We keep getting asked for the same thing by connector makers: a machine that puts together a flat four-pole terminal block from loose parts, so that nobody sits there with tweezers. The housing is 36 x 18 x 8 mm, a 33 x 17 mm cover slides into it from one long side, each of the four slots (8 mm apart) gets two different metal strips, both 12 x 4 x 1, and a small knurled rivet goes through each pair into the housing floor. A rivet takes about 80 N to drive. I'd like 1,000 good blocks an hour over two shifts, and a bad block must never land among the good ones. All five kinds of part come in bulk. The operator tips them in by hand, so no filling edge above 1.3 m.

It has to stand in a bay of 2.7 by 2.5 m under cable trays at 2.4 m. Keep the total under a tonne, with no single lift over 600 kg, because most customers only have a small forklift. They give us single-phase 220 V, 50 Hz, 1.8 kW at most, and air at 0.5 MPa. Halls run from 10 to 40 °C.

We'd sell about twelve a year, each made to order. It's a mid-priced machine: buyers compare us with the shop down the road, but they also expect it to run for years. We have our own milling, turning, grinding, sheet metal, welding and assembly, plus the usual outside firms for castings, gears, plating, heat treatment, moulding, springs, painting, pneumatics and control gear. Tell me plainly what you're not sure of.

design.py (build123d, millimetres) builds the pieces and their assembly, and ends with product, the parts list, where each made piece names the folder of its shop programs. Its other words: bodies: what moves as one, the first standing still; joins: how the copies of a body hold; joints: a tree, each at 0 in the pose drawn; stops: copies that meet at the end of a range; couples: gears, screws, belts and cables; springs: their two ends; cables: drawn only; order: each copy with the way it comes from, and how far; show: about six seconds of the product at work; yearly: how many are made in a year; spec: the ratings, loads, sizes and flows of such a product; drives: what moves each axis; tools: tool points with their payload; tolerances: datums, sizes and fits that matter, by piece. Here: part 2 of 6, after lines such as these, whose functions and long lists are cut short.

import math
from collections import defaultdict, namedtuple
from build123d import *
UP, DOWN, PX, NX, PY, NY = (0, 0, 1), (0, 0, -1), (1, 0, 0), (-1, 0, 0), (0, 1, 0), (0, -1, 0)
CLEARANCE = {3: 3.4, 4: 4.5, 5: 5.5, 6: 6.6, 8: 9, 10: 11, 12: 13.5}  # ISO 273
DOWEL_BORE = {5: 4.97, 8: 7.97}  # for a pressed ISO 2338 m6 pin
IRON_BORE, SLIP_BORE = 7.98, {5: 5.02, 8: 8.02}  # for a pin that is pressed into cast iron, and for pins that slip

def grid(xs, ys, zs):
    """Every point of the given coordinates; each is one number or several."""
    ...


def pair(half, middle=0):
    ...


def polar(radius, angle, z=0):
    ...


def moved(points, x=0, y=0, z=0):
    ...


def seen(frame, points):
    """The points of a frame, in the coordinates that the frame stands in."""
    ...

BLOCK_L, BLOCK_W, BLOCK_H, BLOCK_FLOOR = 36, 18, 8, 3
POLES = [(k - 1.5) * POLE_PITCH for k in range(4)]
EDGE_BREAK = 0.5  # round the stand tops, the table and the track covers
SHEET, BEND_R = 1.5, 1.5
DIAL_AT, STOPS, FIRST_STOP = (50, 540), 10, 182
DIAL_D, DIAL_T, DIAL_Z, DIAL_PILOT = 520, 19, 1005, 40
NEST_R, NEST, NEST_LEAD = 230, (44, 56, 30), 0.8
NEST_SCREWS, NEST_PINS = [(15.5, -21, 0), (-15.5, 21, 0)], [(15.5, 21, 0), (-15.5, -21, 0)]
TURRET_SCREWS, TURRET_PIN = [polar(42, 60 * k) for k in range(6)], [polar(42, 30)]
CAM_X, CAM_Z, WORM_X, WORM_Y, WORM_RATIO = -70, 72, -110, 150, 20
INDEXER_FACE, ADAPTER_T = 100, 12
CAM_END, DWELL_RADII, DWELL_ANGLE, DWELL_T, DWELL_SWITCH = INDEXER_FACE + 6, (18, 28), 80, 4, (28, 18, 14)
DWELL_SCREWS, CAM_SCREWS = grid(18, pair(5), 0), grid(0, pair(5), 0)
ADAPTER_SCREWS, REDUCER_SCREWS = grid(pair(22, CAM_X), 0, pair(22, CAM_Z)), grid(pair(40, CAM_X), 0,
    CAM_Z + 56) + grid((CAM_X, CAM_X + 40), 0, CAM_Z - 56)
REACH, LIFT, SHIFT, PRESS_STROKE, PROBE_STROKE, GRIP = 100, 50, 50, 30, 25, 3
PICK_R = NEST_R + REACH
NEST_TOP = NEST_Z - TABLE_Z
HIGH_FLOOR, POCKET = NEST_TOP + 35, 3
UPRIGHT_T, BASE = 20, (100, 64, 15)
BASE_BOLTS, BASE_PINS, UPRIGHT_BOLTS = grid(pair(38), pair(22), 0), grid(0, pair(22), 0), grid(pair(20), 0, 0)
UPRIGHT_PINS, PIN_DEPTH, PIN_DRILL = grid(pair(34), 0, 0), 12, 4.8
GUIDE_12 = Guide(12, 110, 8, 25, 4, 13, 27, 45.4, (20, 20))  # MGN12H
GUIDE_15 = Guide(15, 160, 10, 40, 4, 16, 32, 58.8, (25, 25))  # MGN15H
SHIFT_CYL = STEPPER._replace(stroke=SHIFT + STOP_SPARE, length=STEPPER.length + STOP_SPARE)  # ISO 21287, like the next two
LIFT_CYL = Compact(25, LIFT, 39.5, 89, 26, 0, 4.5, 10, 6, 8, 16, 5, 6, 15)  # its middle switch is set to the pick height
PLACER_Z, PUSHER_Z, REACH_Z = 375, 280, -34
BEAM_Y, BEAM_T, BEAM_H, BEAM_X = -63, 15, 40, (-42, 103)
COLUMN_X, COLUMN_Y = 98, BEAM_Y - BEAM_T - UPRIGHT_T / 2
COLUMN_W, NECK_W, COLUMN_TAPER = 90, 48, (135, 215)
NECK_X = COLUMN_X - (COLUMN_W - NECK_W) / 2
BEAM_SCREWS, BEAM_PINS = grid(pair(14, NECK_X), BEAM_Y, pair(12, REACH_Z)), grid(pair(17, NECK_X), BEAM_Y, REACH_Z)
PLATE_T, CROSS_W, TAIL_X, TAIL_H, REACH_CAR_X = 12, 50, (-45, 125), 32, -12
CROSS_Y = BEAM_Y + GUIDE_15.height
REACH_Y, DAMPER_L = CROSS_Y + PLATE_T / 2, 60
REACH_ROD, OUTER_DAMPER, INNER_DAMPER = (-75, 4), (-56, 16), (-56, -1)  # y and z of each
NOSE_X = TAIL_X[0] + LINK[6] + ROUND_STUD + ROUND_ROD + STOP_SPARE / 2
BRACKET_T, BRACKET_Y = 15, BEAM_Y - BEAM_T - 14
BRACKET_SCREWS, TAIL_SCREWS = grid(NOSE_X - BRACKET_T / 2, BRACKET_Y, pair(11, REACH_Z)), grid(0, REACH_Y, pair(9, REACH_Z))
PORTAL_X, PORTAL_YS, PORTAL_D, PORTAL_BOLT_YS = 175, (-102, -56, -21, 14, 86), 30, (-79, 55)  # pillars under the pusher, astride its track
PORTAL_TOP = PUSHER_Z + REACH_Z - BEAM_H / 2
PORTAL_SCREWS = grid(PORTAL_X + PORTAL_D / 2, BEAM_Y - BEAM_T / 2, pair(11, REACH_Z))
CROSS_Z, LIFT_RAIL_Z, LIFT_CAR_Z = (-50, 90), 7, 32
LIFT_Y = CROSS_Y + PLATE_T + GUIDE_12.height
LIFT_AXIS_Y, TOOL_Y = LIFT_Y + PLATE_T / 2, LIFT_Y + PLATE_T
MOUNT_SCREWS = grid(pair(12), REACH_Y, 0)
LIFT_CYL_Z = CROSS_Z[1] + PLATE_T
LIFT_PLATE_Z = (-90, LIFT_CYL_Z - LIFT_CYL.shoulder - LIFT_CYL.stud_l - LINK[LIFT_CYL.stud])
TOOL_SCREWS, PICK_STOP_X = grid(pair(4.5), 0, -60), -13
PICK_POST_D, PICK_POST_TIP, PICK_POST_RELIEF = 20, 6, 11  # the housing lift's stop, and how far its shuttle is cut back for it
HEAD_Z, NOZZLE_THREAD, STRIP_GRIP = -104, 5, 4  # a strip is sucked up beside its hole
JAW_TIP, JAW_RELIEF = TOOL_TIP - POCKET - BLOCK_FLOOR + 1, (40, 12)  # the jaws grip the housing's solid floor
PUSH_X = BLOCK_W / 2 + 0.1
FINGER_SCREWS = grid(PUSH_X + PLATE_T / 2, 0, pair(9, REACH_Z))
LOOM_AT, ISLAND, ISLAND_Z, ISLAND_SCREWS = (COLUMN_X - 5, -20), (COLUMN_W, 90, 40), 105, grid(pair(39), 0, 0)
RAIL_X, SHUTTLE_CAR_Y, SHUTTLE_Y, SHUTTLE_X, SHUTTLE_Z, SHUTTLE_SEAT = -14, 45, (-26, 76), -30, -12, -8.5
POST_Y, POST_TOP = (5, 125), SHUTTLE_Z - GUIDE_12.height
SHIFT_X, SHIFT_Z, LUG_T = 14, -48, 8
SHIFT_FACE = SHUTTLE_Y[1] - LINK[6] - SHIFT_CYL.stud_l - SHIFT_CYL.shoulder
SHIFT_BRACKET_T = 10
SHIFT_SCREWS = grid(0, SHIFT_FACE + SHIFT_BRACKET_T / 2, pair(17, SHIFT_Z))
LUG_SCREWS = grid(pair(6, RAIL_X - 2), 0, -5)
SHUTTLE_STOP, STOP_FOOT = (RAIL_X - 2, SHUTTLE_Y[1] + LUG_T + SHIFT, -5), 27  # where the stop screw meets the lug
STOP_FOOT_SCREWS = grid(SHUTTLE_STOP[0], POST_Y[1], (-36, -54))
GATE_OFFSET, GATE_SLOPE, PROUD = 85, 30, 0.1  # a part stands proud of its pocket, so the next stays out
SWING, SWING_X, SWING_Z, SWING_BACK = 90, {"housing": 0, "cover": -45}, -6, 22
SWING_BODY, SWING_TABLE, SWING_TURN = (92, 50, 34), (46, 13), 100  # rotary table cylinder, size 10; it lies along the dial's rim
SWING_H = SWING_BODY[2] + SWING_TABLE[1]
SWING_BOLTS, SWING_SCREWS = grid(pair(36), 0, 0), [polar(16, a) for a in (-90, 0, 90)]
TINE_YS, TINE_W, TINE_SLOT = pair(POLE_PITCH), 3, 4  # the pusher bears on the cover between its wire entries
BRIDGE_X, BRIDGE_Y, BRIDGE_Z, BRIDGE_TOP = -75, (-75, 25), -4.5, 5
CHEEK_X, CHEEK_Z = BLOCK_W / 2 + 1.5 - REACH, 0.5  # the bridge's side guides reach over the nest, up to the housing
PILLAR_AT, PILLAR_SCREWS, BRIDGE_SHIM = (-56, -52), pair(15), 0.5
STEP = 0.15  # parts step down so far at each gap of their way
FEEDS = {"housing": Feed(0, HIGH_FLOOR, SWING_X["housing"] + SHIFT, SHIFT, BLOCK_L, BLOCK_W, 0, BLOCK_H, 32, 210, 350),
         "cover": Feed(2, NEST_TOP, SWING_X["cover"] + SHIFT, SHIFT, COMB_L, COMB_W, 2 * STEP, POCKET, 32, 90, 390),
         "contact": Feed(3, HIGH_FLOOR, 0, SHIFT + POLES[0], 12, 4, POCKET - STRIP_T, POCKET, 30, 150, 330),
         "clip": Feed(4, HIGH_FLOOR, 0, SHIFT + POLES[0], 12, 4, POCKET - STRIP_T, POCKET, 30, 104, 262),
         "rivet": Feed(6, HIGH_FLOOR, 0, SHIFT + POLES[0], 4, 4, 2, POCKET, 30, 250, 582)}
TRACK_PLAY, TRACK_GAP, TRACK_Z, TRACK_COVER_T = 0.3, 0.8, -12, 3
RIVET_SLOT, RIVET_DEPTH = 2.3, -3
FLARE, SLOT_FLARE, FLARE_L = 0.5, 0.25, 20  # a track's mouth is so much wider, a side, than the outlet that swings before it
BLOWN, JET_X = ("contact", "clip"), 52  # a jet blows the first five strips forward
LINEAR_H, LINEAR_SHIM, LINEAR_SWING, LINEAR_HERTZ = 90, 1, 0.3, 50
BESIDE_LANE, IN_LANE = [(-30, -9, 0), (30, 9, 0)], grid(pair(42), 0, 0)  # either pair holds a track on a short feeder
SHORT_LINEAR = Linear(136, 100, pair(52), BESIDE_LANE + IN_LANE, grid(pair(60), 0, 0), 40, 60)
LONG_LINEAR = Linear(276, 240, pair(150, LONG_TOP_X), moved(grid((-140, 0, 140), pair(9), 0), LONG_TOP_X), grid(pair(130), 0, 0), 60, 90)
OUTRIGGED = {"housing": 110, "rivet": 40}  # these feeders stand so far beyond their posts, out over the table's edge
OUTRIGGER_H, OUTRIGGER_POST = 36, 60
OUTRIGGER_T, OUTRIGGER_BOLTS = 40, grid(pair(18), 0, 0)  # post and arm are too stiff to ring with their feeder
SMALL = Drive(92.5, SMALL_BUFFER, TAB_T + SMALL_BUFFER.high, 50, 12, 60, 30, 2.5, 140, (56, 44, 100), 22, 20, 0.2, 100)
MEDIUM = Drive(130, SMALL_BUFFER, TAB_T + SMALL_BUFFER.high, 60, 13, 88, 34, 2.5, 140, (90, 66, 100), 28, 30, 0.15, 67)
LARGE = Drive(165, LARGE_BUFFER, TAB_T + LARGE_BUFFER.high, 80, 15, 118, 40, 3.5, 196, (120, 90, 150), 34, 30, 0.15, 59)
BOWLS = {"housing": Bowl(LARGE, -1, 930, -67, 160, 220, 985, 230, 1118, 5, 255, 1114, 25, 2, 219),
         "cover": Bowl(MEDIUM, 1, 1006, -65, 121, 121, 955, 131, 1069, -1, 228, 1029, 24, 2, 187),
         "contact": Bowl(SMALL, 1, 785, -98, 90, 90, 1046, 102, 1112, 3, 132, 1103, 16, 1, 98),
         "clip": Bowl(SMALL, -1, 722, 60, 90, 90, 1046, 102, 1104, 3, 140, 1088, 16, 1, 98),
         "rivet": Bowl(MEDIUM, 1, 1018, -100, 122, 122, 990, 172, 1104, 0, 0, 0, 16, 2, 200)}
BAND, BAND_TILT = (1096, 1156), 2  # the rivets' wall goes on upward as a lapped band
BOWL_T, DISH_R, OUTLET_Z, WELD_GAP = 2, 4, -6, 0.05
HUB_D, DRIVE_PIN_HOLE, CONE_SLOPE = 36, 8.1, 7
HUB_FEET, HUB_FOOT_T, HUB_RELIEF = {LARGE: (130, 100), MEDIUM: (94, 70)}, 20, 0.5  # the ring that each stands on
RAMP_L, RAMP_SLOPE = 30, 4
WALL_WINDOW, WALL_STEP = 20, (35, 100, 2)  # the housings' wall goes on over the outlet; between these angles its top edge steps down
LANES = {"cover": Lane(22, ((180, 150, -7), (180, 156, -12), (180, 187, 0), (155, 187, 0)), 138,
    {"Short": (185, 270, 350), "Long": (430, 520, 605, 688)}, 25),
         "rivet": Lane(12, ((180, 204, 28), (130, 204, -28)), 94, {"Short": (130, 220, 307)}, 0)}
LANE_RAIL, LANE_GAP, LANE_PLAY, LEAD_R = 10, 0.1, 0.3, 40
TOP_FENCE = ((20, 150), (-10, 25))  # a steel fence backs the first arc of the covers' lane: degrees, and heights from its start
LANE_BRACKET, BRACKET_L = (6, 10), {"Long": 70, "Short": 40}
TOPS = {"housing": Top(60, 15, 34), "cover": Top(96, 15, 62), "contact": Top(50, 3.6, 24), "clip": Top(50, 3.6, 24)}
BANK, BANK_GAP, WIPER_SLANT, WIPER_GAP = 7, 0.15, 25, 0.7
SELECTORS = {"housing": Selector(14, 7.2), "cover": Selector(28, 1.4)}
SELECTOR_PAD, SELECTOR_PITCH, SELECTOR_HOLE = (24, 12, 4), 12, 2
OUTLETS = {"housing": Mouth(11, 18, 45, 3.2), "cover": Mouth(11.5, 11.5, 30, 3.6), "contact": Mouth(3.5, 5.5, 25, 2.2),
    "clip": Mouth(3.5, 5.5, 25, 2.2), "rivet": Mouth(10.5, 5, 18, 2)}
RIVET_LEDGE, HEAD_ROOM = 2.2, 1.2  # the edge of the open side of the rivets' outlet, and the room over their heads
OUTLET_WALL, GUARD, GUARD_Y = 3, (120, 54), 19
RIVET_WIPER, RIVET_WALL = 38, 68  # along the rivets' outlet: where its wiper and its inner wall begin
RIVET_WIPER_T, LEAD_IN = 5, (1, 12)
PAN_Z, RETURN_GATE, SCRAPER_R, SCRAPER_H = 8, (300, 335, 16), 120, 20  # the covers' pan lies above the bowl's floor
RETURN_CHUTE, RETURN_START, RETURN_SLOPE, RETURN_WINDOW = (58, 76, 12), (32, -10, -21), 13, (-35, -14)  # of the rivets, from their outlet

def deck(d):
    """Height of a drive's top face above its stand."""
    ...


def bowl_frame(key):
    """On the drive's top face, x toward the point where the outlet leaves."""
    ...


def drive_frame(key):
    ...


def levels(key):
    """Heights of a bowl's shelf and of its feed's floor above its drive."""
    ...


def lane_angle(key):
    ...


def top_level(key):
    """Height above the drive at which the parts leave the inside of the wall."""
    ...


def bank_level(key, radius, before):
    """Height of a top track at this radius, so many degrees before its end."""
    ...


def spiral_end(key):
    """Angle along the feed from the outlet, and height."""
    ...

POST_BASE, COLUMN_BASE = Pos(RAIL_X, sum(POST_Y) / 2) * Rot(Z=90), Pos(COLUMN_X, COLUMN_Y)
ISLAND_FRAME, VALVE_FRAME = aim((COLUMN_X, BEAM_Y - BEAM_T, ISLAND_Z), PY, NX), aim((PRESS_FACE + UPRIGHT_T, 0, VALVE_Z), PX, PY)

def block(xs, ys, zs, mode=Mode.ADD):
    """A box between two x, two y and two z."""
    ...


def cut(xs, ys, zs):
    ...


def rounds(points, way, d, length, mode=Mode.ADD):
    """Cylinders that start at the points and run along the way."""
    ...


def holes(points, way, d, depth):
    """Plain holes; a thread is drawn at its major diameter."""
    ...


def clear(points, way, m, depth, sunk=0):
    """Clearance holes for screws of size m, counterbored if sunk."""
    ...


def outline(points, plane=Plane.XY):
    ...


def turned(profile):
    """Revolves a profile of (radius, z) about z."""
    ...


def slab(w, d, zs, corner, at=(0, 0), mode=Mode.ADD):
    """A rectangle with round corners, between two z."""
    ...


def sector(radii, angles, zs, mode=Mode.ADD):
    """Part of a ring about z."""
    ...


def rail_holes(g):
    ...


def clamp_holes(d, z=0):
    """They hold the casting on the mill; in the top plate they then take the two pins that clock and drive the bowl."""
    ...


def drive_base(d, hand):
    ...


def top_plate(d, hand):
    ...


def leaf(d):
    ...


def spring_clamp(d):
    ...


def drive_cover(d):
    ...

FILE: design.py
def make_medium_drive_base():
    return drive_base(MEDIUM, BOWLS["cover"].hand)


def make_housing_top_plate():
    return top_plate(BOWLS["housing"].drive, BOWLS["housing"].hand)


def make_contact_top_plate():
    return top_plate(BOWLS["contact"].drive, BOWLS["contact"].hand)


def make_clip_top_plate():
    return top_plate(BOWLS["clip"].drive, BOWLS["clip"].hand)


def make_medium_top_plate():
    return top_plate(MEDIUM, BOWLS["cover"].hand)


def make_small_leaf():
    return leaf(SMALL)


def make_medium_leaf():
    return leaf(MEDIUM)


def make_large_leaf():
    return leaf(LARGE)


def make_small_spring_clamp():
    return spring_clamp(SMALL)


def make_medium_spring_clamp():
    return spring_clamp(MEDIUM)


def make_large_spring_clamp():
    return spring_clamp(LARGE)


def make_small_drive_cover():
    return drive_cover(SMALL)


def make_medium_drive_cover():
    return drive_cover(MEDIUM)


def make_large_drive_cover():
    return drive_cover(LARGE)


# ---- Bowls


def dish_profile(key):
    """The inside of a dish as (radius, z), and the radii of its two corners."""
    b, (shelf_z, _) = BOWLS[key], levels(key)
    return [(CLEARANCE[12] / 2, BOWL_T), (b.neck - BOWL_T, BOWL_T), (b.mouth - BOWL_T, shelf_z), (b.rim or b.wall + 1, shelf_z)], (DISH_R,
        DISH_R + BOWL_T)


def cone_profile(key):
    """The underside of a bowl's floor as (radius, z)."""
    b, (shelf_z, _) = BOWLS[key], levels(key)
    edge, top = b.wall - BOWL_T - WELD_GAP, HUB_D / 2 + 4
    brim = edge - b.ledge - 2
    high = shelf_z + round((brim - top) * math.tan(math.radians(CONE_SLOPE)))
    return [(CLEARANCE[12] / 2, high), (top, high), (brim, shelf_z), (edge, shelf_z)], (20, 20)


def spun(profile, side):
    """A spun sheet that lies above (side 1) or below (side -1) its profile."""
    points, radii = profile
    slope = math.atan2(points[2][1] - points[1][1], points[2][0] - points[1][0])
    step, bend = -side * BOWL_T * math.tan(slope / 2), side * BOWL_T * math.copysign(1, slope)
    other = [(r + step * (k in (1, 2)), z + side * BOWL_T) for k, (r, z) in enumerate(points)]
    with BuildPart() as part:
        with BuildSketch(Plane.XZ) as section:
            Polygon(*points, *other[::-1], align=None)
            for (r, z), radius in zip(points[1:3] + other[1:3], (*radii, radii[0] - bend, radii[1] + bend)):
                fillet(section.vertices().sort_by_distance((r, z, 0))[0], radius)
        revolve(axis=Axis.Z)
    return part.part


def dish(key):
    with BuildPart() as part:
        add(spun(dish_profile(key), -1))
        d = BOWLS[key].drive
        holes(seen(bowl_frame(key).inverse() * drive_frame(key), clamp_holes(d, deck(d))), UP, DRIVE_PIN_HOLE, BOWL_T)
    return part.part


def hub_span(key):
    """From the dish, or the foot that lies on it, up to the bowl's floor."""
    return BOWL_T + HUB_FOOT_T * (BOWLS[key].drive in HUB_FEET), cone_profile(key)[0][0][1]


def hub(key):
    high, r = hub_span(key)[1] - hub_span(key)[0], HUB_D / 2
    with BuildPart() as part:
        turned([(CLEARANCE[12] / 2, 0), (r - 0.5, 0), (r, 0.5), (r, high - 0.5), (r - 0.5, high), (CLEARANCE[12] / 2, high)])
    return part.part


def hub_foot(d):
    """Clamps the bowl on a wide ring. The centre screw's 35 kN hold 300 N m on the large one, whose bowl asks 250, and 215 N m against
    140 on the medium one."""
    outside, inside = HUB_FEET[d]
    with BuildPart() as part:
        rounds([(0, 0, 0)], UP, outside, HUB_FOOT_T)
        holes([(0, 0, 0)], UP, inside, HUB_RELIEF)
        clear([(0, 0, 0)], UP, 12, HUB_FOOT_T)
    return part.part


def make_large_hub_foot():
    return hub_foot(LARGE)


def make_medium_hub_foot():
    return hub_foot(MEDIUM)


def outlet_sides(key):
    """From the middle of the groove to its own edge, to the outlet's outer side and to its inner side."""
    m = OUTLETS[key]
    return (FEEDS[key].width + m.play) / 2, GUARD_Y if key == "rivet" else m.outer + OUTLET_WALL, m.inner + OUTLET_WALL


def crossing(key, radius):
    """The angles between which a straight outlet passes a wall of this outside radius."""
    b, (_, outside, inside) = BOWLS[key], outlet_sides(key)
    return [math.ceil(math.degrees(math.acos(min((b.exit + outside + 1) / (radius - BOWL_T), 1)))),
        math.ceil(math.degrees(math.acos((b.exit - inside - 1) / radius)))]


# gates: from and to angle along the feed, from and to z; holes: angle along the feed, and z
Hoop = namedtuple("Hoop", "r hand bottom top tilt gates holes")


def selector_at(key):
    angle, height = SELECTORS[key]
    return -(lane_angle(key) % 360) - angle, bank_level(key, BOWLS[key].wall - BOWL_T, angle) + height


def wall_hoop(key):
    b, (shelf_z, floor) = BOWLS[key], levels(key)
    top, start, eyes = b.wall_top - b.shelf + shelf_z, -lane_angle(key) % 360, []
    if key in LANES:
        span = LANES[key].gate
        gates = [(start, start + span, min(lane_level(key, a) for a in (0, span)) - BOWL_T - 1, top + 40)]
    else:
        gates = [(0, crossing(key, b.wall)[1], floor + OUTLET_Z, floor + WALL_WINDOW if key == "housing" else top + 40)]
    if key == "housing":
        gates.append((*WALL_STEP[:2], top - WALL_STEP[2], top + 40))
    if key == "cover":
        gates.append((*((spiral_end(key)[0] + a) % 360 for a in RETURN_GATE[:2]), shelf_z + PAN_Z, shelf_z + PAN_Z + RETURN_GATE[2]))
    if key == "rivet":
        first, last = pair(RETURN_CHUTE[1] / 2 + WELD_GAP, RETURN_START[0])
        gates.append((*(math.degrees(math.asin(x / (b.wall - BOWL_T))) for x in (first, last)), *(floor + z for z in RETURN_WINDOW)))
    if key in SELECTORS:
        angle, z = selector_at(key)
        eyes = [(a, z) for a in pair(math.degrees(SELECTOR_PITCH / 2 / b.wall), angle)]
    return Hoop(b.wall, b.hand, shelf_z, top, b.tilt, gates, eyes)


def rim_hoop(key):
    b, (shelf_z, floor) = BOWLS[key], levels(key)
    top, (first, last) = b.rim_top - b.shelf + shelf_z, crossing(key, b.rim)
    return Hoop(b.rim, b.hand, shelf_z, top, 0, [(first - 1, last, floor + OUTLET_Z, top + 1)] if top > floor + OUTLET_Z else [], [])


def band_hoop():
    b = BOWLS["rivet"]
    return Hoop(b.wall + BOWL_T + LANE_GAP, b.hand, *(z - b.shelf + levels("rivet")[0] for z in BAND), BAND_TILT, [], [])


def hoop(h):
    """A rolled wall whose top edge rises toward the outlet, with its gates."""
    with BuildPart() as part:
        sector((h.r - BOWL_T, h.r), (0, 360), (h.bottom, h.top + 30))
        split(bisect_by=Plane((0, 0, h.top), z_dir=(-math.tan(math.radians(h.tilt)), 0, 1)), keep=Keep.BOTTOM)
        for first, last, low, high in h.gates:
            sector((h.r - 2 * BOWL_T, h.r + BOWL_T), (h.hand * first, h.hand * last), (low, high), Mode.SUBTRACT)
        for angle, z in h.holes:
            holes([polar(h.r + 1, h.hand * angle, z)], polar(-1, h.hand * angle), SELECTOR_HOLE, BOWL_T + 2)
    return part.part


def spiral_path(key):
    """Middle radius, rise of a turn and first height of the ledge."""
    b, (shelf_z, _) = BOWLS[key], levels(key)
    start = shelf_z + 1.5 * BOWL_T
    return b.wall - BOWL_T - 0.2 - b.ledge / 2, (spiral_end(key)[1] - BOWL_T / 2 - start) / b.turns, start


def spiral(key):
    b, (r, rise, start) = BOWLS[key], spiral_path(key)
    with BuildPart() as part:
        with BuildLine() as path:
            Helix(rise, rise * b.turns, r, (0, 0, start), lefthand=b.hand < 0)
        with BuildSketch(Plane((r, 0, start), x_dir=PX, z_dir=(0, b.hand * 2 * math.pi * r, rise))):
            Rectangle(b.ledge, BOWL_T)
        sweep(path=path.line, is_frenet=True)
    return part.part


def ramp(key):
    """Lies on the floor before the spiral's first end, and is ground to a wedge that leads the parts up without a step."""
    b, (r, _, _) = BOWLS[key], spiral_path(key)
    toe = -b.hand * RAMP_L
    with BuildPart() as part:
        sector(pair(b.ledge / 2, r), (0, -b.hand * 60), (0, BOWL_T))
        block((0, b.wall), (toe, -b.hand * 0.1), (0, BOWL_T), Mode.INTERSECT)
        extrude(outline([(toe, 0), (0, RAMP_L * math.tan(math.radians(RAMP_SLOPE))), (toe, 2 * BOWL_T)], Plane.YZ), b.wall, dir=PX,
            mode=Mode.SUBTRACT)
    return part.part


def make_return_pan():
    b = BOWLS["cover"]
    with BuildPart() as part:
        sector((b.wall + 0.2, b.rim - BOWL_T - 0.2), (0, 360), (-SHEET, 0))
    return part.part


def scraper_span():
    """Along its own line, from where that touches the circle of SCRAPER_R: to the wall, and to the rim."""
    b = BOWLS["cover"]
    return math.sqrt((b.wall + 0.2) ** 2 - SCRAPER_R**2), math.sqrt((b.rim - BOWL_T - 0.2) ** 2 - (SCRAPER_R + BOWL_T) ** 2)


def make_scraper():
    """Stands across the pan and leads what spills from the lane back through the wall's gate."""
    with BuildPart() as part:
        block(scraper_span(), (-SCRAPER_H, 0), (0, BOWL_T))
    return part.part


def make_selector_pad():
    """A moulding runs lengthwise past the fibre. Only a cover with its wire entries to the wall, or an upright housing with its low back
    to the wall, shows it no long face; the jet blows every other off the top track."""
    long, high, thick = SELECTOR_PAD
    with BuildPart() as part:
        slab(long, high, (0, thick), 2)
        holes([(SELECTOR_PITCH / 2, 0, 0)], UP, 4, thick)
        holes([(-SELECTOR_PITCH / 2, 0, 0)], UP, 5, thick)
    return part.part


def top_track(key):
    """It ends on the x axis and is drawn for a feed that runs counter-clockwise; a bowl of the other hand takes it turned over."""
    b, t = BOWLS[key], TOPS[key]
    face = b.wall - BOWL_T
    outside, wide, narrow, taper = face - BANK_GAP, face - b.ledge - 0.2, face - t.width, t.angle / 3
    with BuildPart() as part:
        with BuildSketch():
            with BuildLine():
                CenterArc((0, 0), outside, -t.angle, t.angle)
                Line(polar(outside, -t.angle), polar(wide, -t.angle))
                ThreePointArc(polar(wide, -t.angle), polar((wide + narrow) / 2, taper / 2 - t.angle), polar(narrow, taper - t.angle))
                CenterArc((0, 0), narrow, taper - t.angle, t.angle - taper)
                Line((narrow, 0), (outside, 0))
            make_face()
            with PolarLocations(face, 1, -t.angle):  # root gap of the weld to the spiral
                Rectangle(face, 2 * BANK_GAP, mode=Mode.SUBTRACT)
        extrude(amount=BOWL_T / 2, both=True)
    return part.part


def wiper(key):
    """Over the top track: its slanted edge begins at the wall, and sweeps off a part that stands on edge or rides on another."""
    face, reach = BOWLS[key].wall - BOWL_T - BANK_GAP, FEEDS[key].width + 2
    angle = math.degrees(reach / math.tan(math.radians(WIPER_SLANT)) / face)
    with BuildPart() as part:
        with BuildSketch():
            with BuildLine():
                CenterArc((0, 0), face, 0, angle + 2)
                Polyline((face, 0, 0), (face - 0.4, 0, 0), polar(face - reach, angle), polar(face - reach, angle + 2), polar(face, angle + 2))
            make_face()
        extrude(amount=BOWL_T / 2, both=True)
    return part.part


# centre: on the x axis; start and angle: degrees about it
Arc = namedtuple("Arc", "centre r start angle z rise")


def lane_arcs(key, outward=0):
    """The arcs of a lane's middle, or of a line so far outside it. It starts on the x axis, and each arc runs on from the last."""
    lane, arcs = LANES[key], []
    r, start, z = BOWLS[key].wall - BOWL_T + LANE_PLAY - lane.width / 2, 0, top_level(key) - STEP
    for angle, end, rise in lane.arcs:
        arcs.append(Arc(polar((r - end) / 2, start)[0], (r + end) / 2 + outward, start, angle, z, rise))
        r, start, z = end, start + angle, z + rise
    return arcs


def lane_level(key, angle):
    """Height of a lane's floor, so many degrees from its start."""
    arc = [a for a in lane_arcs(key) if a.start <= angle][-1]
    return arc.z + arc.rise * (angle - arc.start) / arc.angle


def bracket_level(key, angle):
    """Top of the bracket that stands out from the wall at this angle: just under the lane, where that lies lowest on it."""
    arc = [a for a in lane_arcs(key) if a.start <= angle][-1]
    along = angle + math.degrees(math.asin(polar(arc.centre, angle)[1] / arc.r))
    return min(lane_level(key, a) for a in pair(math.degrees(LANE_BRACKET[0] / 2 / arc.r), along)) - BOWL_T - WELD_GAP


def lane_bar(key, side):
    """Width, height and arcs of the floor (side 0), the inner rail (-1) or the outer rail (1); their undersides are flush."""
    width = LANES[key].width
    wide, high = (BOWL_T, LANE_RAIL) if side else (width, BOWL_T)
    return wide, high, [a._replace(z=a.z - BOWL_T + high / 2) for a in lane_arcs(key, side * ((width + BOWL_T) / 2 + LANE_GAP))]


def lane(key, side):
    """A wound flat bar. The bowl carries the parts in circles, and the inner rail leads them outward at 8 degrees or less."""
    wide, high, arcs = lane_bar(key, side)
    with BuildPart() as part:
        for a in arcs:
            frame = Plane((a.centre, 0, a.z), x_dir=polar(1, a.start), z_dir=UP)
            with BuildSketch(Plane(frame.from_local_coords((a.r, 0, 0)), x_dir=frame.x_dir, z_dir=frame.y_dir)) as section:
                Rectangle(wide, high)
            if a.rise:
                sweep(section.sketch, frame * Edge.make_helix(abs(a.rise) * 360 / a.angle, abs(a.rise), a.r,
                    lefthand=a.rise < 0).rotate(Axis.X, 180 * (a.rise < 0)), is_frenet=True)
            else:
                revolve(section.sketch, Axis(frame.origin, UP), a.angle)
            if side < 0 and LANES[key].lead and not a.start:
                revolve(section.sketch, Axis((a.centre + a.r - LEAD_R, 0, 0), DOWN), LANES[key].lead)
    return part.part


def fence_radius():
    return lane_bar("cover", 1)[2][0].r + 1.5 * BOWL_T + LANE_GAP


def make_top_fence():
    with BuildPart() as part:
        sector((fence_radius() - BOWL_T, fence_radius()), *TOP_FENCE)
    return part.part


def lane_bracket(size):
    with BuildPart() as part:
        block(pair(LANE_BRACKET[0] / 2), pair(LANE_BRACKET[1] / 2), (0, BRACKET_L[size]))
    return part.part


def groove(key, xs, steps, play=TRACK_PLAY):
    """The way of one kind of part, along x, so many steps above its shuttle."""
    f = FEEDS[key]
    cut(xs, pair((f.width + play) / 2), (f.seat + steps * STEP, f.height + 2))
    if key == "rivet":
        cut(xs, pair(RIVET_SLOT / 2), (RIVET_DEPTH, f.height))


def flare(key):
    """Opens a track's way toward the outlet."""
    f = FEEDS[key]
    ways = [((f.width + TRACK_PLAY) / 2, outlet_sides(key)[0] + FLARE, f.seat + STEP),
        *[(RIVET_SLOT / 2, RIVET_SLOT / 2 + SLOT_FLARE, RIVET_DEPTH)] * (key == "rivet")]
    for half, mouth, z in ways:
        extrude(outline([(f.end - FLARE_L, -half), (f.end, -mouth), (f.end, mouth), (f.end - FLARE_L, half)], Plane.XY.offset(z)),
            f.height + 1 - z, dir=UP, mode=Mode.SUBTRACT)


def outlet_length(key):
    return BOWLS[key].reach - PICK_R - FEEDS[key].end - 1.5


def outlet_top(key):
    return FEEDS[key].height + 2 * STEP + HEAD_ROOM


def outlet(key):
    """A funnel leads the parts from the top track or lane into a groove of their own width."""
    f, m, long, inward = FEEDS[key], OUTLETS[key], outlet_length(key), BOWLS[key].hand
    half, outside, inside = outlet_sides(key)
    funnel = [(0, -m.outer), (m.length, -half), (m.length, half), (0, m.inner)]
    with BuildPart() as part:
        block((LANE_GAP, long), (-inward * outside, inward * inside), (OUTLET_Z, outlet_top(key)))
        extrude(outline([(x, inward * y) for x, y in funnel], Plane.XY.offset(f.seat + 2 * STEP)), f.height + 2, dir=UP, mode=Mode.SUBTRACT)
        groove(key, (0, long), 2, m.play)
    return part.part

def make_rivet_outlet():
    """Its outer wall gathers the rivets over the slot, where their shanks drop in. What doesn't hang falls off the open inner side."""
    f, m, long, (half, outside, inside) = FEEDS["rivet"], OUTLETS["rivet"], outlet_length("rivet"), outlet_sides("rivet")
    end, waist = RIVET_WALL + LEAD_IN[1], (RIVET_WALL - 8, RIVET_LEDGE)
    mouth = [(0, -m.outer), (m.length, -half), (end, -half), (end, half), (RIVET_WALL, half + LEAD_IN[0]), (RIVET_WALL, outside),
        (0, outside)]
    with BuildPart() as part:
        with BuildSketch(Plane.XY.offset(OUTLET_Z)) as sketch:
            Polygon((LANE_GAP, -outside), (long, -outside), (long, inside), (RIVET_WALL + 7, inside), waist, (LANE_GAP, RIVET_LEDGE),
                align=None)
            fillet(sketch.vertices().sort_by_distance((*waist, 0))[0], 12)
        extrude(amount=outlet_top("rivet") - OUTLET_Z, dir=UP)
        extrude(outline(mouth, Plane.XY.offset(f.seat + 2 * STEP)), f.height + 2, dir=UP, mode=Mode.SUBTRACT)
        groove("rivet", (m.length, long), 2, m.play)
        holes([(m.length, 0, RIVET_DEPTH)], UP, RIVET_SLOT, f.height - RIVET_DEPTH)
    return part.part


def make_rivet_wiper():
    """Lies on the outlet, and its slanted edge sweeps off a rivet that stands or lies on the slot; +y looks into the bowl."""
    (_, outside, inside), end = outlet_sides("rivet"), RIVET_WALL + LEAD_IN[1]
    with BuildPart() as part:
        extrude(outline([(RIVET_WIPER, -outside), (end, -outside), (end, inside), (RIVET_WALL - 2, inside), (RIVET_WIPER, -inside)]),
            RIVET_WIPER_T, dir=UP)
    return part.part


def make_rivet_guard():
    """A low wall outside the outlet: it keeps rivets that jump at the wiper in the bowl."""
    with BuildPart() as part:
        slab(*GUARD, (0, BOWL_T), 2, (GUARD[0] / 2 + 1, GUARD[1] / 2))
    return part.part


def make_housing_dish():
    return dish("housing")


def make_cover_dish():
    return dish("cover")


def make_rivet_dish():
    return dish("rivet")


def make_contact_dish():
    return dish("contact")


def make_clip_dish():
    return dish("clip")


def make_housing_bowl_floor():
    return spun(cone_profile("housing"), 1)


def make_cover_bowl_floor():
    return spun(cone_profile("cover"), 1)


def make_rivet_bowl_floor():
    return spun(cone_profile("rivet"), 1)


def make_small_bowl_floor():
    return spun(cone_profile("contact"), 1)


def make_housing_hub():
    return hub("housing")


def make_cover_hub():
    return hub("cover")


def make_rivet_hub():
    return hub("rivet")


def make_small_hub():
    return hub("contact")


def make_housing_wall():
    return hoop(wall_hoop("housing"))


def make_cover_wall():
    return hoop(wall_hoop("cover"))


def make_contact_wall():
    return hoop(wall_hoop("contact"))


def make_clip_wall():
    return hoop(wall_hoop("clip"))


def make_rivet_wall():
    return hoop(wall_hoop("rivet"))


def make_housing_rim():
    return hoop(rim_hoop("housing"))


def make_cover_rim():
    return hoop(rim_hoop("cover"))


def make_contact_rim():
    return hoop(rim_hoop("contact"))


def make_clip_rim():
    return hoop(rim_hoop("clip"))


def make_housing_spiral():
    return spiral("housing")


def make_cover_spiral():
    return spiral("cover")


def make_contact_spiral():
    return spiral("contact")


def make_clip_spiral():
    return spiral("clip")


def make_rivet_spiral():
    return spiral("rivet")


def make_housing_ramp():
    return ramp("housing")


def make_cover_ramp():
    return ramp("cover")


def make_contact_ramp():
    return ramp("contact")


def make_clip_ramp():
    return ramp("clip")


def make_rivet_ramp():
    return ramp("rivet")


def make_cover_lane():
    return lane("cover", 0)


def make_cover_inner_rail():
    return lane("cover", -1)


def make_cover_outer_rail():
    return lane("cover", 1)


def make_rivet_lane():
    return lane("rivet", 0)


def make_rivet_inner_rail():
    return lane("rivet", -1)


def make_rivet_outer_rail():
    return lane("rivet", 1)


def make_long_bracket():
    return lane_bracket("Long")


def make_short_bracket():
    return lane_bracket("Short")


def make_rivet_band():
    return hoop(band_hoop())


def make_housing_top_track():
    return top_track("housing")


def make_cover_top_track():
    return top_track("cover")


def make_strip_top_track():
    return top_track("contact")


def make_housing_wiper():
    return wiper("housing")


def make_cover_wiper():
    return wiper("cover")


def make_strip_wiper():
    return wiper("contact")


def make_housing_outlet():
    return outlet("housing")


def make_cover_outlet():
    return outlet("cover")


def make_contact_outlet():
    return outlet("contact")


def make_clip_outlet():
    return outlet("clip")


# ---- Tracks


def track_span(key):
    f = FEEDS[key]
    return f.pocket + f.length / 2 + TRACK_GAP, f.end


def feeder_size(key):
    return LONG_LINEAR if key == "rivet" else SHORT_LINEAR


def track_screws(key):
    """Sunk in the floor of a wide lane, and beside a narrow one."""
    return moved(LONG_LINEAR.screws if key == "rivet" else IN_LANE if key in SWING_X else BESIDE_LANE, FEEDS[key].feeder)


def track_cover_screws(key):
    f = FEEDS[key]
    return grid((f.pocket + 40, f.feeder + 45, f.end - 20), pair(f.body / 2 - 3.6), f.height + 0.5)


def track_sensors(key):
    """Part home, at the back wall of the shuttle's pocket, and track full."""
    f = FEEDS[key]
    return grid((f.pocket + 1 - f.length / 2, f.end - 45), 0, f.height + 0.5 + TRACK_COVER_T)


def track_jets(key):
    return [(JET_X, 0, track_sensors(key)[0][2])] * (key in BLOWN)


def track(key):
    """Hard anodised aluminium like its cover, light enough for its feeder."""
    f = FEEDS[key]
    with BuildPart() as part:
        block(track_span(key), pair(f.body / 2), (TRACK_Z, f.height + 0.5))
        groove(key, track_span(key), 1)
        flare(key)
        clear(moved(track_screws(key), z=f.height + 0.5), DOWN, 4, f.height + 0.5 - TRACK_Z, f.height + 5.5)
        holes(track_cover_screws(key), DOWN, 3, 9)
    return part.part


def track_cover(key):
    """Keeps the parts from riding up, and reaches over the shuttle."""
    f = FEEDS[key]
    nose, zs = f.pocket - f.length / 2 - 4, (f.height + 0.5, f.height + 0.5 + TRACK_COVER_T)
    with BuildPart() as part:
        slab(f.end - nose, f.body + 2, zs, 2, ((f.end + nose) / 2, 0))
        chamfer(part.edges().group_by(Axis.Z)[-1], EDGE_BREAK)
        slab(f.end - f.pocket - 120, 3 if f.width < 10 else 8, zs, 1.4, ((f.pocket + f.end) / 2, 0), Mode.SUBTRACT)
        clear(track_cover_screws(key), UP, 3, TRACK_COVER_T)
        holes(track_sensors(key), DOWN, 4, TRACK_COVER_T)
        if key in BLOWN:
            holes(track_jets(key), DOWN, 5, TRACK_COVER_T)
    return part.part


def make_housing_track():
    return track("housing")


def make_cover_track():
    return track("cover")


def make_contact_track():
    return track("contact")


def make_clip_track():
    return track("clip")


def make_rivet_track():
    return track("rivet")


def make_housing_track_cover():
    return track_cover("housing")


def make_cover_track_cover():
    return track_cover("cover")


def make_contact_track_cover():
    return track_cover("contact")


def make_clip_track_cover():
    return track_cover("clip")


def make_rivet_track_cover():
    return track_cover("rivet")


# ---- Dial


def make_dial():
    places = [Rot(Z=FIRST_STOP + k * 360 / STOPS) * Pos(NEST_R, 0, 0) for k in range(STOPS)]
    with BuildPart() as part:
        rounds([(0, 0, 0)], DOWN, DIAL_D, DIAL_T)
        holes([(0, 0, 0)], DOWN, DIAL_PILOT + 0.02, DIAL_T)
        clear(TURRET_SCREWS, DOWN, 8, DIAL_T)
        holes(TURRET_PIN, DOWN, 6.02, DIAL_T)
        holes([p for place in places for p in seen(place, NEST_SCREWS)], DOWN, 5, DIAL_T)
        holes([p for place in places for p in seen(place, NEST_PINS)], DOWN, SLIP_BORE[5], DIAL_T)
    return part.part


def housing_pocket(at, depth, length, shift=0):
    """Sinks the housing's pocket from its floor upward, with a relief for a jaw on each side; it lies off the jaws by the shift."""
    with BuildSketch(Plane(at, x_dir=PX, z_dir=UP)) as sketch:
        Rectangle(*JAW_RELIEF)
        with Locations((0, shift)):
            Rectangle(BLOCK_W + TRACK_PLAY, length)
        fillet(sketch.vertices(), 2)
    extrude(sketch.sketch, depth, dir=UP, mode=Mode.SUBTRACT)


def nest_blank():
    long, wide, high = NEST
    with BuildPart() as part:
        slab(long, wide, (0, high), 3)
        housing_pocket((0, 0, high - BLOCK_FLOOR), BLOCK_FLOOR, BLOCK_L + TRACK_PLAY)
        clear(moved(NEST_SCREWS, z=high), DOWN, 5, high, 15)
        holes(NEST_PINS, UP, DOWEL_BORE[5], 10)
    return part.part


def make_nest():
    with BuildPart() as part:
        add(nest_blank())
        pocket = part.faces().sort_by(Axis.Z)[-1].inner_wires().sort_by(SortBy.LENGTH)[-1]
        chamfer(pocket.edges(), NEST_LEAD)
    return part.part


def make_reducer_adapter():
    with BuildPart() as part:
        block(pair(50, CAM_X), (0, ADAPTER_T), pair(66, CAM_Z))
        holes([(CAM_X, 0, CAM_Z)], PY, 25, ADAPTER_T)
        clear(moved(ADAPTER_SCREWS, y=ADAPTER_T), NY, 6, ADAPTER_T, 6.5)
        holes(REDUCER_SCREWS, PY, 6, ADAPTER_T)
    return part.part


def make_dwell_cam():
    """Its lobe faces the switch while the indexer holds the dial."""
    with BuildPart() as part:
        rounds([(0, 0, 0)], UP, 2 * DWELL_RADII[0], DWELL_T)
        sector((DWELL_RADII[0] - 1, DWELL_RADII[1]), pair(DWELL_ANGLE / 2), (0, DWELL_T))
        clear(CAM_SCREWS, UP, 4, DWELL_T)
    return part.part


# ---- Uprights


def make_upright_base():
    long, wide, high = BASE
    with BuildPart() as part:
        slab(long, wide, (0, high), 4)
        clear(BASE_BOLTS, UP, 8, high)
        clear(UPRIGHT_BOLTS, UP, 8, high, 9)
        holes(BASE_PINS, UP, DOWEL_BORE[8], high)
        holes(UPRIGHT_PINS, UP, DOWEL_BORE[5], high)
    return part.part


def upright(frame, width, top, pinned=True, thick=UPRIGHT_T):
    """A plate that stands on an upright base at the frame."""
    (x0, y0, _), (x1, y1, _) = seen(frame, [(-width / 2, -thick / 2, 0), (width / 2, thick / 2, 0)])
    block((x0, x1), (y0, y1), (BASE[2], top))
    holes(seen(frame, moved(UPRIGHT_BOLTS, z=BASE[2])), UP, 8, 24)
    if pinned:
        holes(seen(frame, moved(UPRIGHT_PINS, z=BASE[2])), UP, SLIP_BORE[5], PIN_DEPTH)
        with Locations(*seen(frame, moved(UPRIGHT_PINS, z=BASE[2] + PIN_DEPTH))):  # the drill's point
            Cone(PIN_DRILL / 2, 0, 0.3 * PIN_DRILL, align=(Align.CENTER, Align.CENTER, Align.MIN), mode=Mode.SUBTRACT)


def column(z):
    """Its foot carries the valves, and its neck the beam."""
    top, neck, edge = z + REACH_Z + BEAM_H / 2, NECK_X + NECK_W / 2, COLUMN_X + COLUMN_W / 2
    with BuildPart() as part:
        upright(COLUMN_BASE, COLUMN_W, top)
        with BuildSketch(Plane.XZ.offset(-COLUMN_Y)) as waist:
            Polygon((edge, COLUMN_TAPER[0]), (edge, top), (neck, top), (neck, COLUMN_TAPER[1]), align=None)
            fillet(waist.vertices().sort_by_distance((neck, COLUMN_TAPER[1], 0))[0], 40)
        extrude(amount=UPRIGHT_T, both=True, mode=Mode.SUBTRACT)
        clear(moved(BEAM_SCREWS, 0, -BEAM_T - UPRIGHT_T, z), PY, 6, UPRIGHT_T, 7)
        holes(moved(BEAM_PINS, 0, -BEAM_T, z), NY, DOWEL_BORE[5], UPRIGHT_T)
        holes(seen(ISLAND_FRAME, ISLAND_SCREWS), NY, 4, 14)
    return part.part


def feeder_level(floor):
    return floor + TRACK_Z - LINEAR_H - LINEAR_SHIM


def riser(floor):
    with BuildPart() as part:
        upright(Pos(), SHORT_LINEAR.length, feeder_level(floor), False)
        holes(moved(SHORT_LINEAR.bolts, z=feeder_level(floor)), DOWN, 6, 17)
    return part.part


def make_outrigger_post():
    top = feeder_level(HIGH_FLOOR) - OUTRIGGER_H
    with BuildPart() as part:
        upright(Pos(), OUTRIGGER_POST, top, False, OUTRIGGER_T)
        holes(moved(OUTRIGGER_BOLTS, z=top), DOWN, 8, 24)
    return part.part


def outrigger(key):
    """The feeder's middle stands over its origin."""
    unit = feeder_size(key)
    heel = max(OUTRIGGED[key] + OUTRIGGER_POST / 2, unit.length / 2)
    with BuildPart() as part:
        block((-heel, unit.length / 2), pair(OUTRIGGER_T / 2), (-OUTRIGGER_H, 0))
        clear(moved(OUTRIGGER_BOLTS, -OUTRIGGED[key]), DOWN, 8, OUTRIGGER_H, 9)
        holes(unit.bolts, DOWN, 6, 17)
    return part.part


def make_outrigger():
    return outrigger("housing")


def make_long_outrigger():
    return outrigger("rivet")


def swing_post(floor):
    top = floor + SWING_Z - SWING_H
    with BuildPart() as part:
        upright(Pos(), SWING_BODY[0], top)
        holes(moved(SWING_BOLTS, z=top), DOWN, 5, 15)
    return part.part


def shuttle_post(floor):
    with BuildPart() as part:
        upright(POST_BASE, POST_Y[1] - POST_Y[0], floor + POST_TOP)
        holes(grid(RAIL_X, [SHUTTLE_CAR_Y + SHIFT / 2 + s for s in rail_holes(GUIDE_12)], floor + POST_TOP), DOWN, 3, 10)
        clear(moved(SHIFT_SCREWS, RAIL_X - UPRIGHT_T / 2, 0, floor), PX, 4, UPRIGHT_T)
        holes(moved(STOP_FOOT_SCREWS, z=floor), NY, 4, 13)
    return part.part


def make_placer_column():
    return column(PLACER_Z)


def make_pusher_column():
    return column(PUSHER_Z)


def make_high_riser():
    return riser(HIGH_FLOOR)


def make_low_riser():
    return riser(NEST_TOP)


def make_high_shuttle_post():
    return shuttle_post(HIGH_FLOOR)


def make_high_swing_post():
    return swing_post(HIGH_FLOOR)


def make_low_swing_post():
    return swing_post(NEST_TOP)


def make_portal_foot():
    ends = PORTAL_YS[0] - PORTAL_D / 2 - 3, PORTAL_YS[-1] + PORTAL_D / 2 + 3
    with BuildPart() as part:
        slab(PORTAL_D + 2, ends[1] - ends[0], (0, BASE[2]), 4, (PORTAL_X, sum(ends) / 2))
        clear(grid(PORTAL_X, PORTAL_YS, 0), UP, 8, BASE[2], 9)
        clear(grid(PORTAL_X, PORTAL_BOLT_YS, 0), UP, 8, BASE[2])
    return part.part


def make_portal_pillar():
    high = PORTAL_TOP - BASE[2]
    with BuildPart() as part:
        rounds([(0, 0, 0)], UP, PORTAL_D, high)
        chamfer(part.edges().filter_by(GeomType.CIRCLE), 0.5)
        holes([(0, 0, 0)], UP, 8, 24)
        holes([(0, 0, high)], DOWN, 8, 24)
    return part.part


def make_cross_head():
    """Lies on the pillars and holds the outer end of the pusher's beam."""
    with BuildPart() as part:
        block(pair(PORTAL_D / 2, PORTAL_X), (PORTAL_YS[0] - PORTAL_D / 2, PORTAL_YS[-1] + PORTAL_D / 2), pair(BEAM_H / 2, REACH_Z))
        clear(grid(PORTAL_X, PORTAL_YS, REACH_Z + BEAM_H / 2), DOWN, 8, BEAM_H, 9)
        clear(PORTAL_SCREWS, NX, 6, PORTAL_D, 7)
    return part.part


# ---- Escapements

SHUTTLE_SCREWS = grid(pair(GUIDE_12.screws[1] / 2, RAIL_X), pair(GUIDE_12.screws[0] / 2, SHUTTLE_CAR_Y), 0)


def shuttle_bar(face, head=SHUTTLE_Y[0]):
    """The bar on the carriage; its face at +x shuts the track."""
    block((SHUTTLE_X, face), (head, SHUTTLE_Y[1]), (SHUTTLE_Z, POCKET))
    clear(moved(SHUTTLE_SCREWS, z=POCKET), DOWN, 3, POCKET - SHUTTLE_Z, POCKET - SHUTTLE_SEAT)
    holes(moved(LUG_SCREWS, y=SHUTTLE_Y[1]), NY, 4, 9)


def pockets(ys, width, back, floor, corner):
    """Pockets that are open toward the track."""
    for y in ys:
        slab(40, width, (floor, POCKET), corner, (back + 20, y), Mode.SUBTRACT)


def swing_rim(key):
    return SHIFT + FEEDS[key].length / 2 - PROUD


def swing_plate(key, front, relief=0):
    """A quadrant about its pivot, with the pocket at -y and its leading edge so far before the pocket's middle. Its rim shuts the track."""
    rim = swing_rim(key)
    with BuildSketch(Plane.XY.offset(SWING_Z)) as sketch:
        with BuildLine():
            arc = RadiusArc((math.sqrt(rim**2 - SWING_BACK**2), SWING_BACK), (0, -rim), rim)
            Polyline(arc @ 1, (-front, relief - rim), (-front, SWING_BACK), arc @ 0)
        make_face()
        fillet(sketch.vertices().group_by(Axis.X)[0], 3.5)
    extrude(sketch.sketch, POCKET - SWING_Z, dir=UP)
    clear(moved(SWING_SCREWS, z=POCKET), DOWN, 4, POCKET - SWING_Z, 4.5)
    holes([(0, 0, POCKET)], DOWN, DOWEL_BORE[5], POCKET - SWING_Z)


def make_housing_shuttle():
    f = FEEDS["housing"]
    with BuildPart() as part:
        swing_plate("housing", SWING_BACK, PICK_POST_RELIEF)
        housing_pocket((0, -SHIFT, f.seat), POCKET - f.seat, 2 * f.length, -f.length / 2)
    return part.part


def make_contact_shuttle():
    """An electric cylinder stops each of its four pockets at the track."""
    f = FEEDS["contact"]
    with BuildPart() as part:
        shuttle_bar(f.length / 2 - PROUD)
        pockets(POLES, f.width + TRACK_PLAY, -f.length / 2, f.seat, 1.1)
    return part.part


def make_rivet_shuttle():
    f = FEEDS["rivet"]
    with BuildPart() as part:
        shuttle_bar(f.length / 2 - PROUD)
        pockets(POLES, f.width + TRACK_PLAY, -f.length / 2, f.seat, 2)
        pockets(POLES, RIVET_SLOT, -RIVET_SLOT / 2, RIVET_DEPTH, 1.1)
    return part.part


def make_cover_shuttle():
    """Its pocket is open toward the bridge, and the pusher's tines reach it through two slots."""
    f = FEEDS["cover"]
    with BuildPart() as part:
        swing_plate("cover", f.width / 2 - TRACK_PLAY)
        slab(2 * f.width + TRACK_PLAY, 2 * f.length, (f.seat, POCKET), 1.6, (-f.width / 2, -SHIFT - f.length / 2), Mode.SUBTRACT)
        for y in TINE_YS:
            cut((0, swing_rim("cover")), pair(TINE_SLOT / 2, y - SHIFT), (f.seat, POCKET))
    return part.part


def make_gate():
    """Its ramp turns good blocks into the chute; drawn back, it lets a reject drop into the bin below."""
    ys, crest, low = pair(BLOCK_L / 2 + 4, -GATE_OFFSET), BLOCK_W / 2 + 3, SHUTTLE_Z + 1
    toe = crest - (POCKET - low) / math.tan(math.radians(GATE_SLOPE))
    with BuildPart() as part:
        shuttle_bar(crest, ys[0])
        slab(60, 72, (SHUTTLE_Z, POCKET), 6.5, (toe - 30, ys[1] + 10 - 36), Mode.SUBTRACT)
        extrude(outline([(toe, low), (crest, POCKET), (toe, POCKET)], Plane.XZ.offset(-ys[0])), ys[1] - ys[0], dir=PY, mode=Mode.SUBTRACT)
    return part.part


def make_shuttle_lug():
    with BuildPart() as part:
        with BuildSketch(Plane.XZ) as sketch:
            Polygon((SHUTTLE_X + 2, 1), (SHUTTLE_X + 2, SHUTTLE_Z), (0, SHUTTLE_Z), (0, SHIFT_Z - 10), (SHIFT_X + 10, SHIFT_Z - 10),
                (SHIFT_X + 10, -20), (3, 1), align=None)
            fillet(sketch.vertices().sort_by_distance((0, SHUTTLE_Z, 0))[0], 4.5)
        extrude(amount=-LUG_T)
        clear(LUG_SCREWS, PY, 4, LUG_T)
        holes([(SHIFT_X, 0, SHIFT_Z)], PY, 6, LUG_T)
    return part.part


def make_shuttle_stop():
    """Its screw lines the shuttle up with the track; the other end is set by turning the rod in its coupling."""
    (x, y, z), face, end = SHUTTLE_STOP, POST_Y[1], POST_Y[1] + STOP_FOOT
    with BuildPart() as part:
        with BuildSketch(Plane.YZ.offset(x)) as sketch:
            Polygon((face, -62), (end, -62), (end, z + 6), (y + 8, z + 6), (y + 8, POST_TOP - 2), (face, POST_TOP - 2), align=None)
            fillet(sketch.vertices().sort_by_distance((y + 8, POST_TOP - 2, 0))[0], 6.5)
        extrude(amount=PLATE_T / 2, both=True)
        clear(STOP_FOOT_SCREWS, PY, 4, STOP_FOOT)
        holes([(x, end, z)], NY, 4, end - y - 8)
    return part.part


SHIFT_CYL_SCREWS = grid(pair(SHIFT_CYL.holes / 2, SHIFT_X), SHIFT_FACE + SHIFT_BRACKET_T, pair(SHIFT_CYL.holes / 2, SHIFT_Z))


def make_shuttle_bracket():
    back = RAIL_X + UPRIGHT_T / 2
    with BuildPart() as part:
        block((back, SHIFT_X + 16), (SHIFT_FACE, SHIFT_FACE + SHIFT_BRACKET_T), pair(22, SHIFT_Z))
        holes([(SHIFT_X, SHIFT_FACE, SHIFT_Z)], PY, 16, SHIFT_BRACKET_T)
        clear(SHIFT_CYL_SCREWS, NY, 4, SHIFT_BRACKET_T)
        holes(moved(SHIFT_SCREWS, back), PX, 4, 14)
    return part.part


BRIDGE_SCREWS = moved(grid(0, PILLAR_SCREWS, 0), *PILLAR_AT)


def make_bridge():
    """Its curved fence keeps the cover in the swinging pocket. A flared channel then takes it, and guides both its ends up to the housing.
    Cover and housing lie 0.3 out of line at most, and their lead-ins take 1.6."""
    f, pivot = FEEDS["cover"], Vector(SWING_X["cover"], SHIFT)
    fence, mouth, half = SHIFT + f.length / 2 + TRACK_GAP, pivot.X - f.width / 2, (f.length + TRACK_PLAY) / 2
    channel = [(CHEEK_X, half), (mouth - 12, half), (mouth, fence - SHIFT), (pivot.X, fence - SHIFT)]
    with BuildPart() as part:
        with BuildSketch(Plane.XY.offset(BRIDGE_Z)) as sketch:
            with BuildLine():
                arc = CenterArc(pivot, fence, -90, SWING - 24)
                Polyline(arc @ 0, (mouth, SHIFT - fence), (mouth, BRIDGE_Y[1]), (CHEEK_X, BRIDGE_Y[1]), (CHEEK_X, -BRIDGE_Y[1]),
                    (BRIDGE_X + 5, BRIDGE_Y[0]), (pivot.X + 1, BRIDGE_Y[0]), arc @ 1 + Vector(10, -4), arc @ 1)
            make_face()
            fillet(sketch.vertices().sort_by_distance((mouth, SHIFT - fence, 0))[0], 3.3)
        extrude(amount=BRIDGE_TOP - BRIDGE_Z, dir=UP)
        extrude(outline([*channel, *((x, -y) for x, y in channel[::-1])], Plane.XY.offset(STEP)), BRIDGE_TOP, dir=UP, mode=Mode.SUBTRACT)
        for y in TINE_YS:
            cut((pivot.X, REACH), pair(TINE_SLOT / 2, y), (STEP, BRIDGE_TOP))
        cut((CHEEK_X, BRIDGE_X), BRIDGE_Y, (BRIDGE_Z, CHEEK_Z))
        clear(moved(BRIDGE_SCREWS, z=BRIDGE_TOP), DOWN, 3, BRIDGE_TOP - BRIDGE_Z, BRIDGE_TOP)
    return part.part


def make_bridge_pillar():
    top = NEST_TOP + BRIDGE_Z - BRIDGE_SHIM
    with BuildPart() as part:
        block(pair(UPRIGHT_T / 2), pair(25), (0, top))
        holes(grid(0, PILLAR_SCREWS, 0), UP, 6, 20)
        holes(grid(0, PILLAR_SCREWS, top), DOWN, 3, 11)
    return part.part


# ---- Reach axis, pusher and placer, about the height of the beam

REACH_RAIL = grid([REACH_CAR_X + REACH / 2 + s for s in rail_holes(GUIDE_15)], CROSS_Y, REACH_Z)
CARRIAGE_SCREWS = grid(pair(GUIDE_15.screws[0] / 2, REACH_CAR_X), BEAM_Y - BEAM_T, pair(GUIDE_15.screws[1] / 2, REACH_Z))
LIFT_RAIL = grid(0, CROSS_Y + PLATE_T, [LIFT_RAIL_Z + s for s in rail_holes(GUIDE_12)])
LIFT_SCREWS = grid(pair(GUIDE_12.screws[1] / 2), TOOL_Y, pair(GUIDE_12.screws[0] / 2, LIFT_CAR_Z))
LIFT_CYL_SCREWS = grid(pair(LIFT_CYL.holes / 2), pair(LIFT_CYL.holes / 2, LIFT_AXIS_Y), LIFT_CYL_Z)
SEAT = 5  # plate under the heads of the carriage screws


def beam(end):
    block((BEAM_X[0], end), (BEAM_Y - BEAM_T, BEAM_Y), pair(BEAM_H / 2, REACH_Z))
    clear(CARRIAGE_SCREWS, PY, 3, BEAM_T, BEAM_T - SEAT)
    holes(BEAM_SCREWS, NY, 6, BEAM_T)
    holes(BEAM_PINS, NY, SLIP_BORE[5], BEAM_T)
    holes(moved(BRACKET_SCREWS, y=BEAM_Y - BRACKET_Y), NY, 5, BEAM_T)


def make_beam():
    with BuildPart() as part:
        beam(BEAM_X[1])
    return part.part


def make_pusher_beam():
    with BuildPart() as part:
        beam(PORTAL_X - PORTAL_D / 2)
        holes(moved(PORTAL_SCREWS, -PORTAL_D), NX, 6, 17)
    return part.part


def make_reach_bracket():
    """Holds the cylinder and both shock absorbers over the beam."""
    low, eave, top, face = REACH_Z - BEAM_H / 2, INNER_DAMPER[1] - 8, OUTER_DAMPER[1] + 9, BEAM_Y - BEAM_T
    with BuildPart() as part:
        with BuildSketch(Plane.YZ.offset(NOSE_X)) as sketch:
            Polygon((BRACKET_Y, low), (face, low), (face, eave), (CROSS_Y - 1, eave), (CROSS_Y - 1, top), (BRACKET_Y, top), align=None)
            fillet(sketch.vertices().sort_by_distance((face, eave, 0))[0], 4.5)
        extrude(amount=-BRACKET_T)
        holes([(NOSE_X, *REACH_ROD)], NX, 16, BRACKET_T)
        holes([(NOSE_X, *at) for at in (OUTER_DAMPER, INNER_DAMPER)], NX, 8, BRACKET_T)
        clear(BRACKET_SCREWS, PY, 5, face - BRACKET_Y)
    return part.part


def make_drive_lug():
    """On the inner end of the slide: it takes the cylinder's rod, and meets the outer shock absorber."""
    (y, z), front, low, top = REACH_ROD, CROSS_Y + PLATE_T, REACH_Z - TAIL_H / 2, OUTER_DAMPER[1] + 7
    with BuildPart() as part:
        extrude(outline([(front, low), (front, top), (y + 10, top), (y - 10, z + 8), (y - 10, z - 10), (CROSS_Y - 3, low)],
            Plane.YZ.offset(TAIL_X[0])), PLATE_T, dir=NX)
        clear(moved(TAIL_SCREWS, TAIL_X[0]), NX, 5, PLATE_T)
        holes([(TAIL_X[0], y, z)], NX, 6, PLATE_T)
    return part.part


def make_stop_block():
    """On the outer end of the slide: it meets the inner shock absorber."""
    with BuildPart() as part:
        block((TAIL_X[1], TAIL_X[1] + PLATE_T), (BEAM_Y + 1.5, CROSS_Y + PLATE_T), (REACH_Z - TAIL_H / 2, INNER_DAMPER[1] + 7))
        clear(moved(TAIL_SCREWS, TAIL_X[1]), PX, 5, PLATE_T)
    return part.part


def reach_bar():
    """It carries the rail on its back."""
    block(TAIL_X, (CROSS_Y, CROSS_Y + PLATE_T), pair(TAIL_H / 2, REACH_Z))
    for x, way in zip(TAIL_X, (PX, NX)):
        holes(moved(TAIL_SCREWS, x), way, 5, 17)
    holes(REACH_RAIL, PY, 3, PLATE_T)


def make_cross_slide():
    with BuildPart() as part:
        block(pair(CROSS_W / 2), (CROSS_Y, CROSS_Y + PLATE_T), CROSS_Z)
        reach_bar()
        fillet([part.edges().sort_by_distance((x, REACH_Y, REACH_Z + TAIL_H / 2))[0] for x in pair(CROSS_W / 2)], 8)
        holes(LIFT_RAIL, NY, 3, PLATE_T)
        holes(moved(MOUNT_SCREWS, z=CROSS_Z[1]), DOWN, 5, 15)
    return part.part


def make_pusher_slide():
    with BuildPart() as part:
        reach_bar()
        clear(moved(FINGER_SCREWS, y=CROSS_Y), PY, 4, PLATE_T, 5)
    return part.part


def make_pusher_finger():
    """A fork whose two tines push the cover square."""
    root, (low, top) = CROSS_Y + PLATE_T, pair(TAIL_H / 2, REACH_Z)
    tip, (inside, outside) = NEST_TOP - PUSHER_Z + FEEDS["cover"].seat + 0.4, pair(TINE_W / 2, TINE_YS[1])
    corners = [(-outside, low), (-inside, tip + 9), (inside, tip + 9)]
    with BuildPart() as part:
        with BuildSketch(Plane.YZ.offset(PUSH_X)) as sketch:
            Polygon((root, top), (root, low), corners[0], (-outside, tip), (-inside, tip), *corners[1:], (inside, tip), (outside, tip),
                (outside, top), align=None)
            fillet([sketch.vertices().sort_by_distance((*corner, 0))[0] for corner in corners], 3.3)
        extrude(amount=PLATE_T)
        holes(moved(FINGER_SCREWS, y=root), PY, 4, 13)
    return part.part


def make_lift_mount():
    with BuildPart() as part:
        block(pair(22), (CROSS_Y - 2, LIFT_AXIS_Y + 22), (CROSS_Z[1], LIFT_CYL_Z))
        holes([(0, LIFT_AXIS_Y, LIFT_CYL_Z)], DOWN, 17, PLATE_T)
        holes(LIFT_CYL_SCREWS, DOWN, 4, PLATE_T)
        clear(moved(MOUNT_SCREWS, z=LIFT_CYL_Z), DOWN, 5, PLATE_T, 6)
    return part.part

def make_lift_slide():
    with BuildPart() as part:
        block(pair(18), (LIFT_Y, TOOL_Y), LIFT_PLATE_Z)
        clear(LIFT_SCREWS, NY, 3, PLATE_T, PLATE_T - SEAT)
        holes([(0, LIFT_AXIS_Y, LIFT_PLATE_Z[1])], DOWN, LIFT_CYL.stud, 15)
        holes(moved(TOOL_SCREWS, y=TOOL_Y), NY, 4, PLATE_T)
        holes([(PICK_STOP_X, LIFT_AXIS_Y, LIFT_PLATE_Z[0])], UP, 4, 18)
    return part.part


GALLERY_Z, GALLERY_D, HEAD_HALF = HEAD_Z + 8.2, 3, 21


def vacuum_head(x):
    """Four nozzles on one gallery, x outside the middle of the block."""
    with BuildPart() as part:
        with BuildSketch(Plane.YZ) as sketch:
            step = LIFT_PLATE_Z[0] - 3
            Polygon((4 - HEAD_HALF, HEAD_Z), (HEAD_HALF, HEAD_Z), (HEAD_HALF, -86), (-TOOL_Y, -77), (-TOOL_Y, -50), (TOOL_Y, -50),
                (TOOL_Y, step), (4 - HEAD_HALF, step), align=None)
            for corner in ((TOOL_Y, step, 0), (-TOOL_Y, -77, 0)):
                fillet(sketch.vertices().sort_by_distance(corner)[0], 2.8)
        extrude(amount=8.5, both=True)
        holes([(x, HEAD_HALF, GALLERY_Z)], NY, 5, 6.4)
        holes([(x, HEAD_HALF, GALLERY_Z)], NY, GALLERY_D, HEAD_HALF - POLES[0] + 1.5)
        holes(grid(x, POLES, HEAD_Z), UP, 4, GALLERY_Z - HEAD_Z - 1)
        clear(moved(TOOL_SCREWS, y=-TOOL_Y), NY, 4, -2 * TOOL_Y)
    return part.part
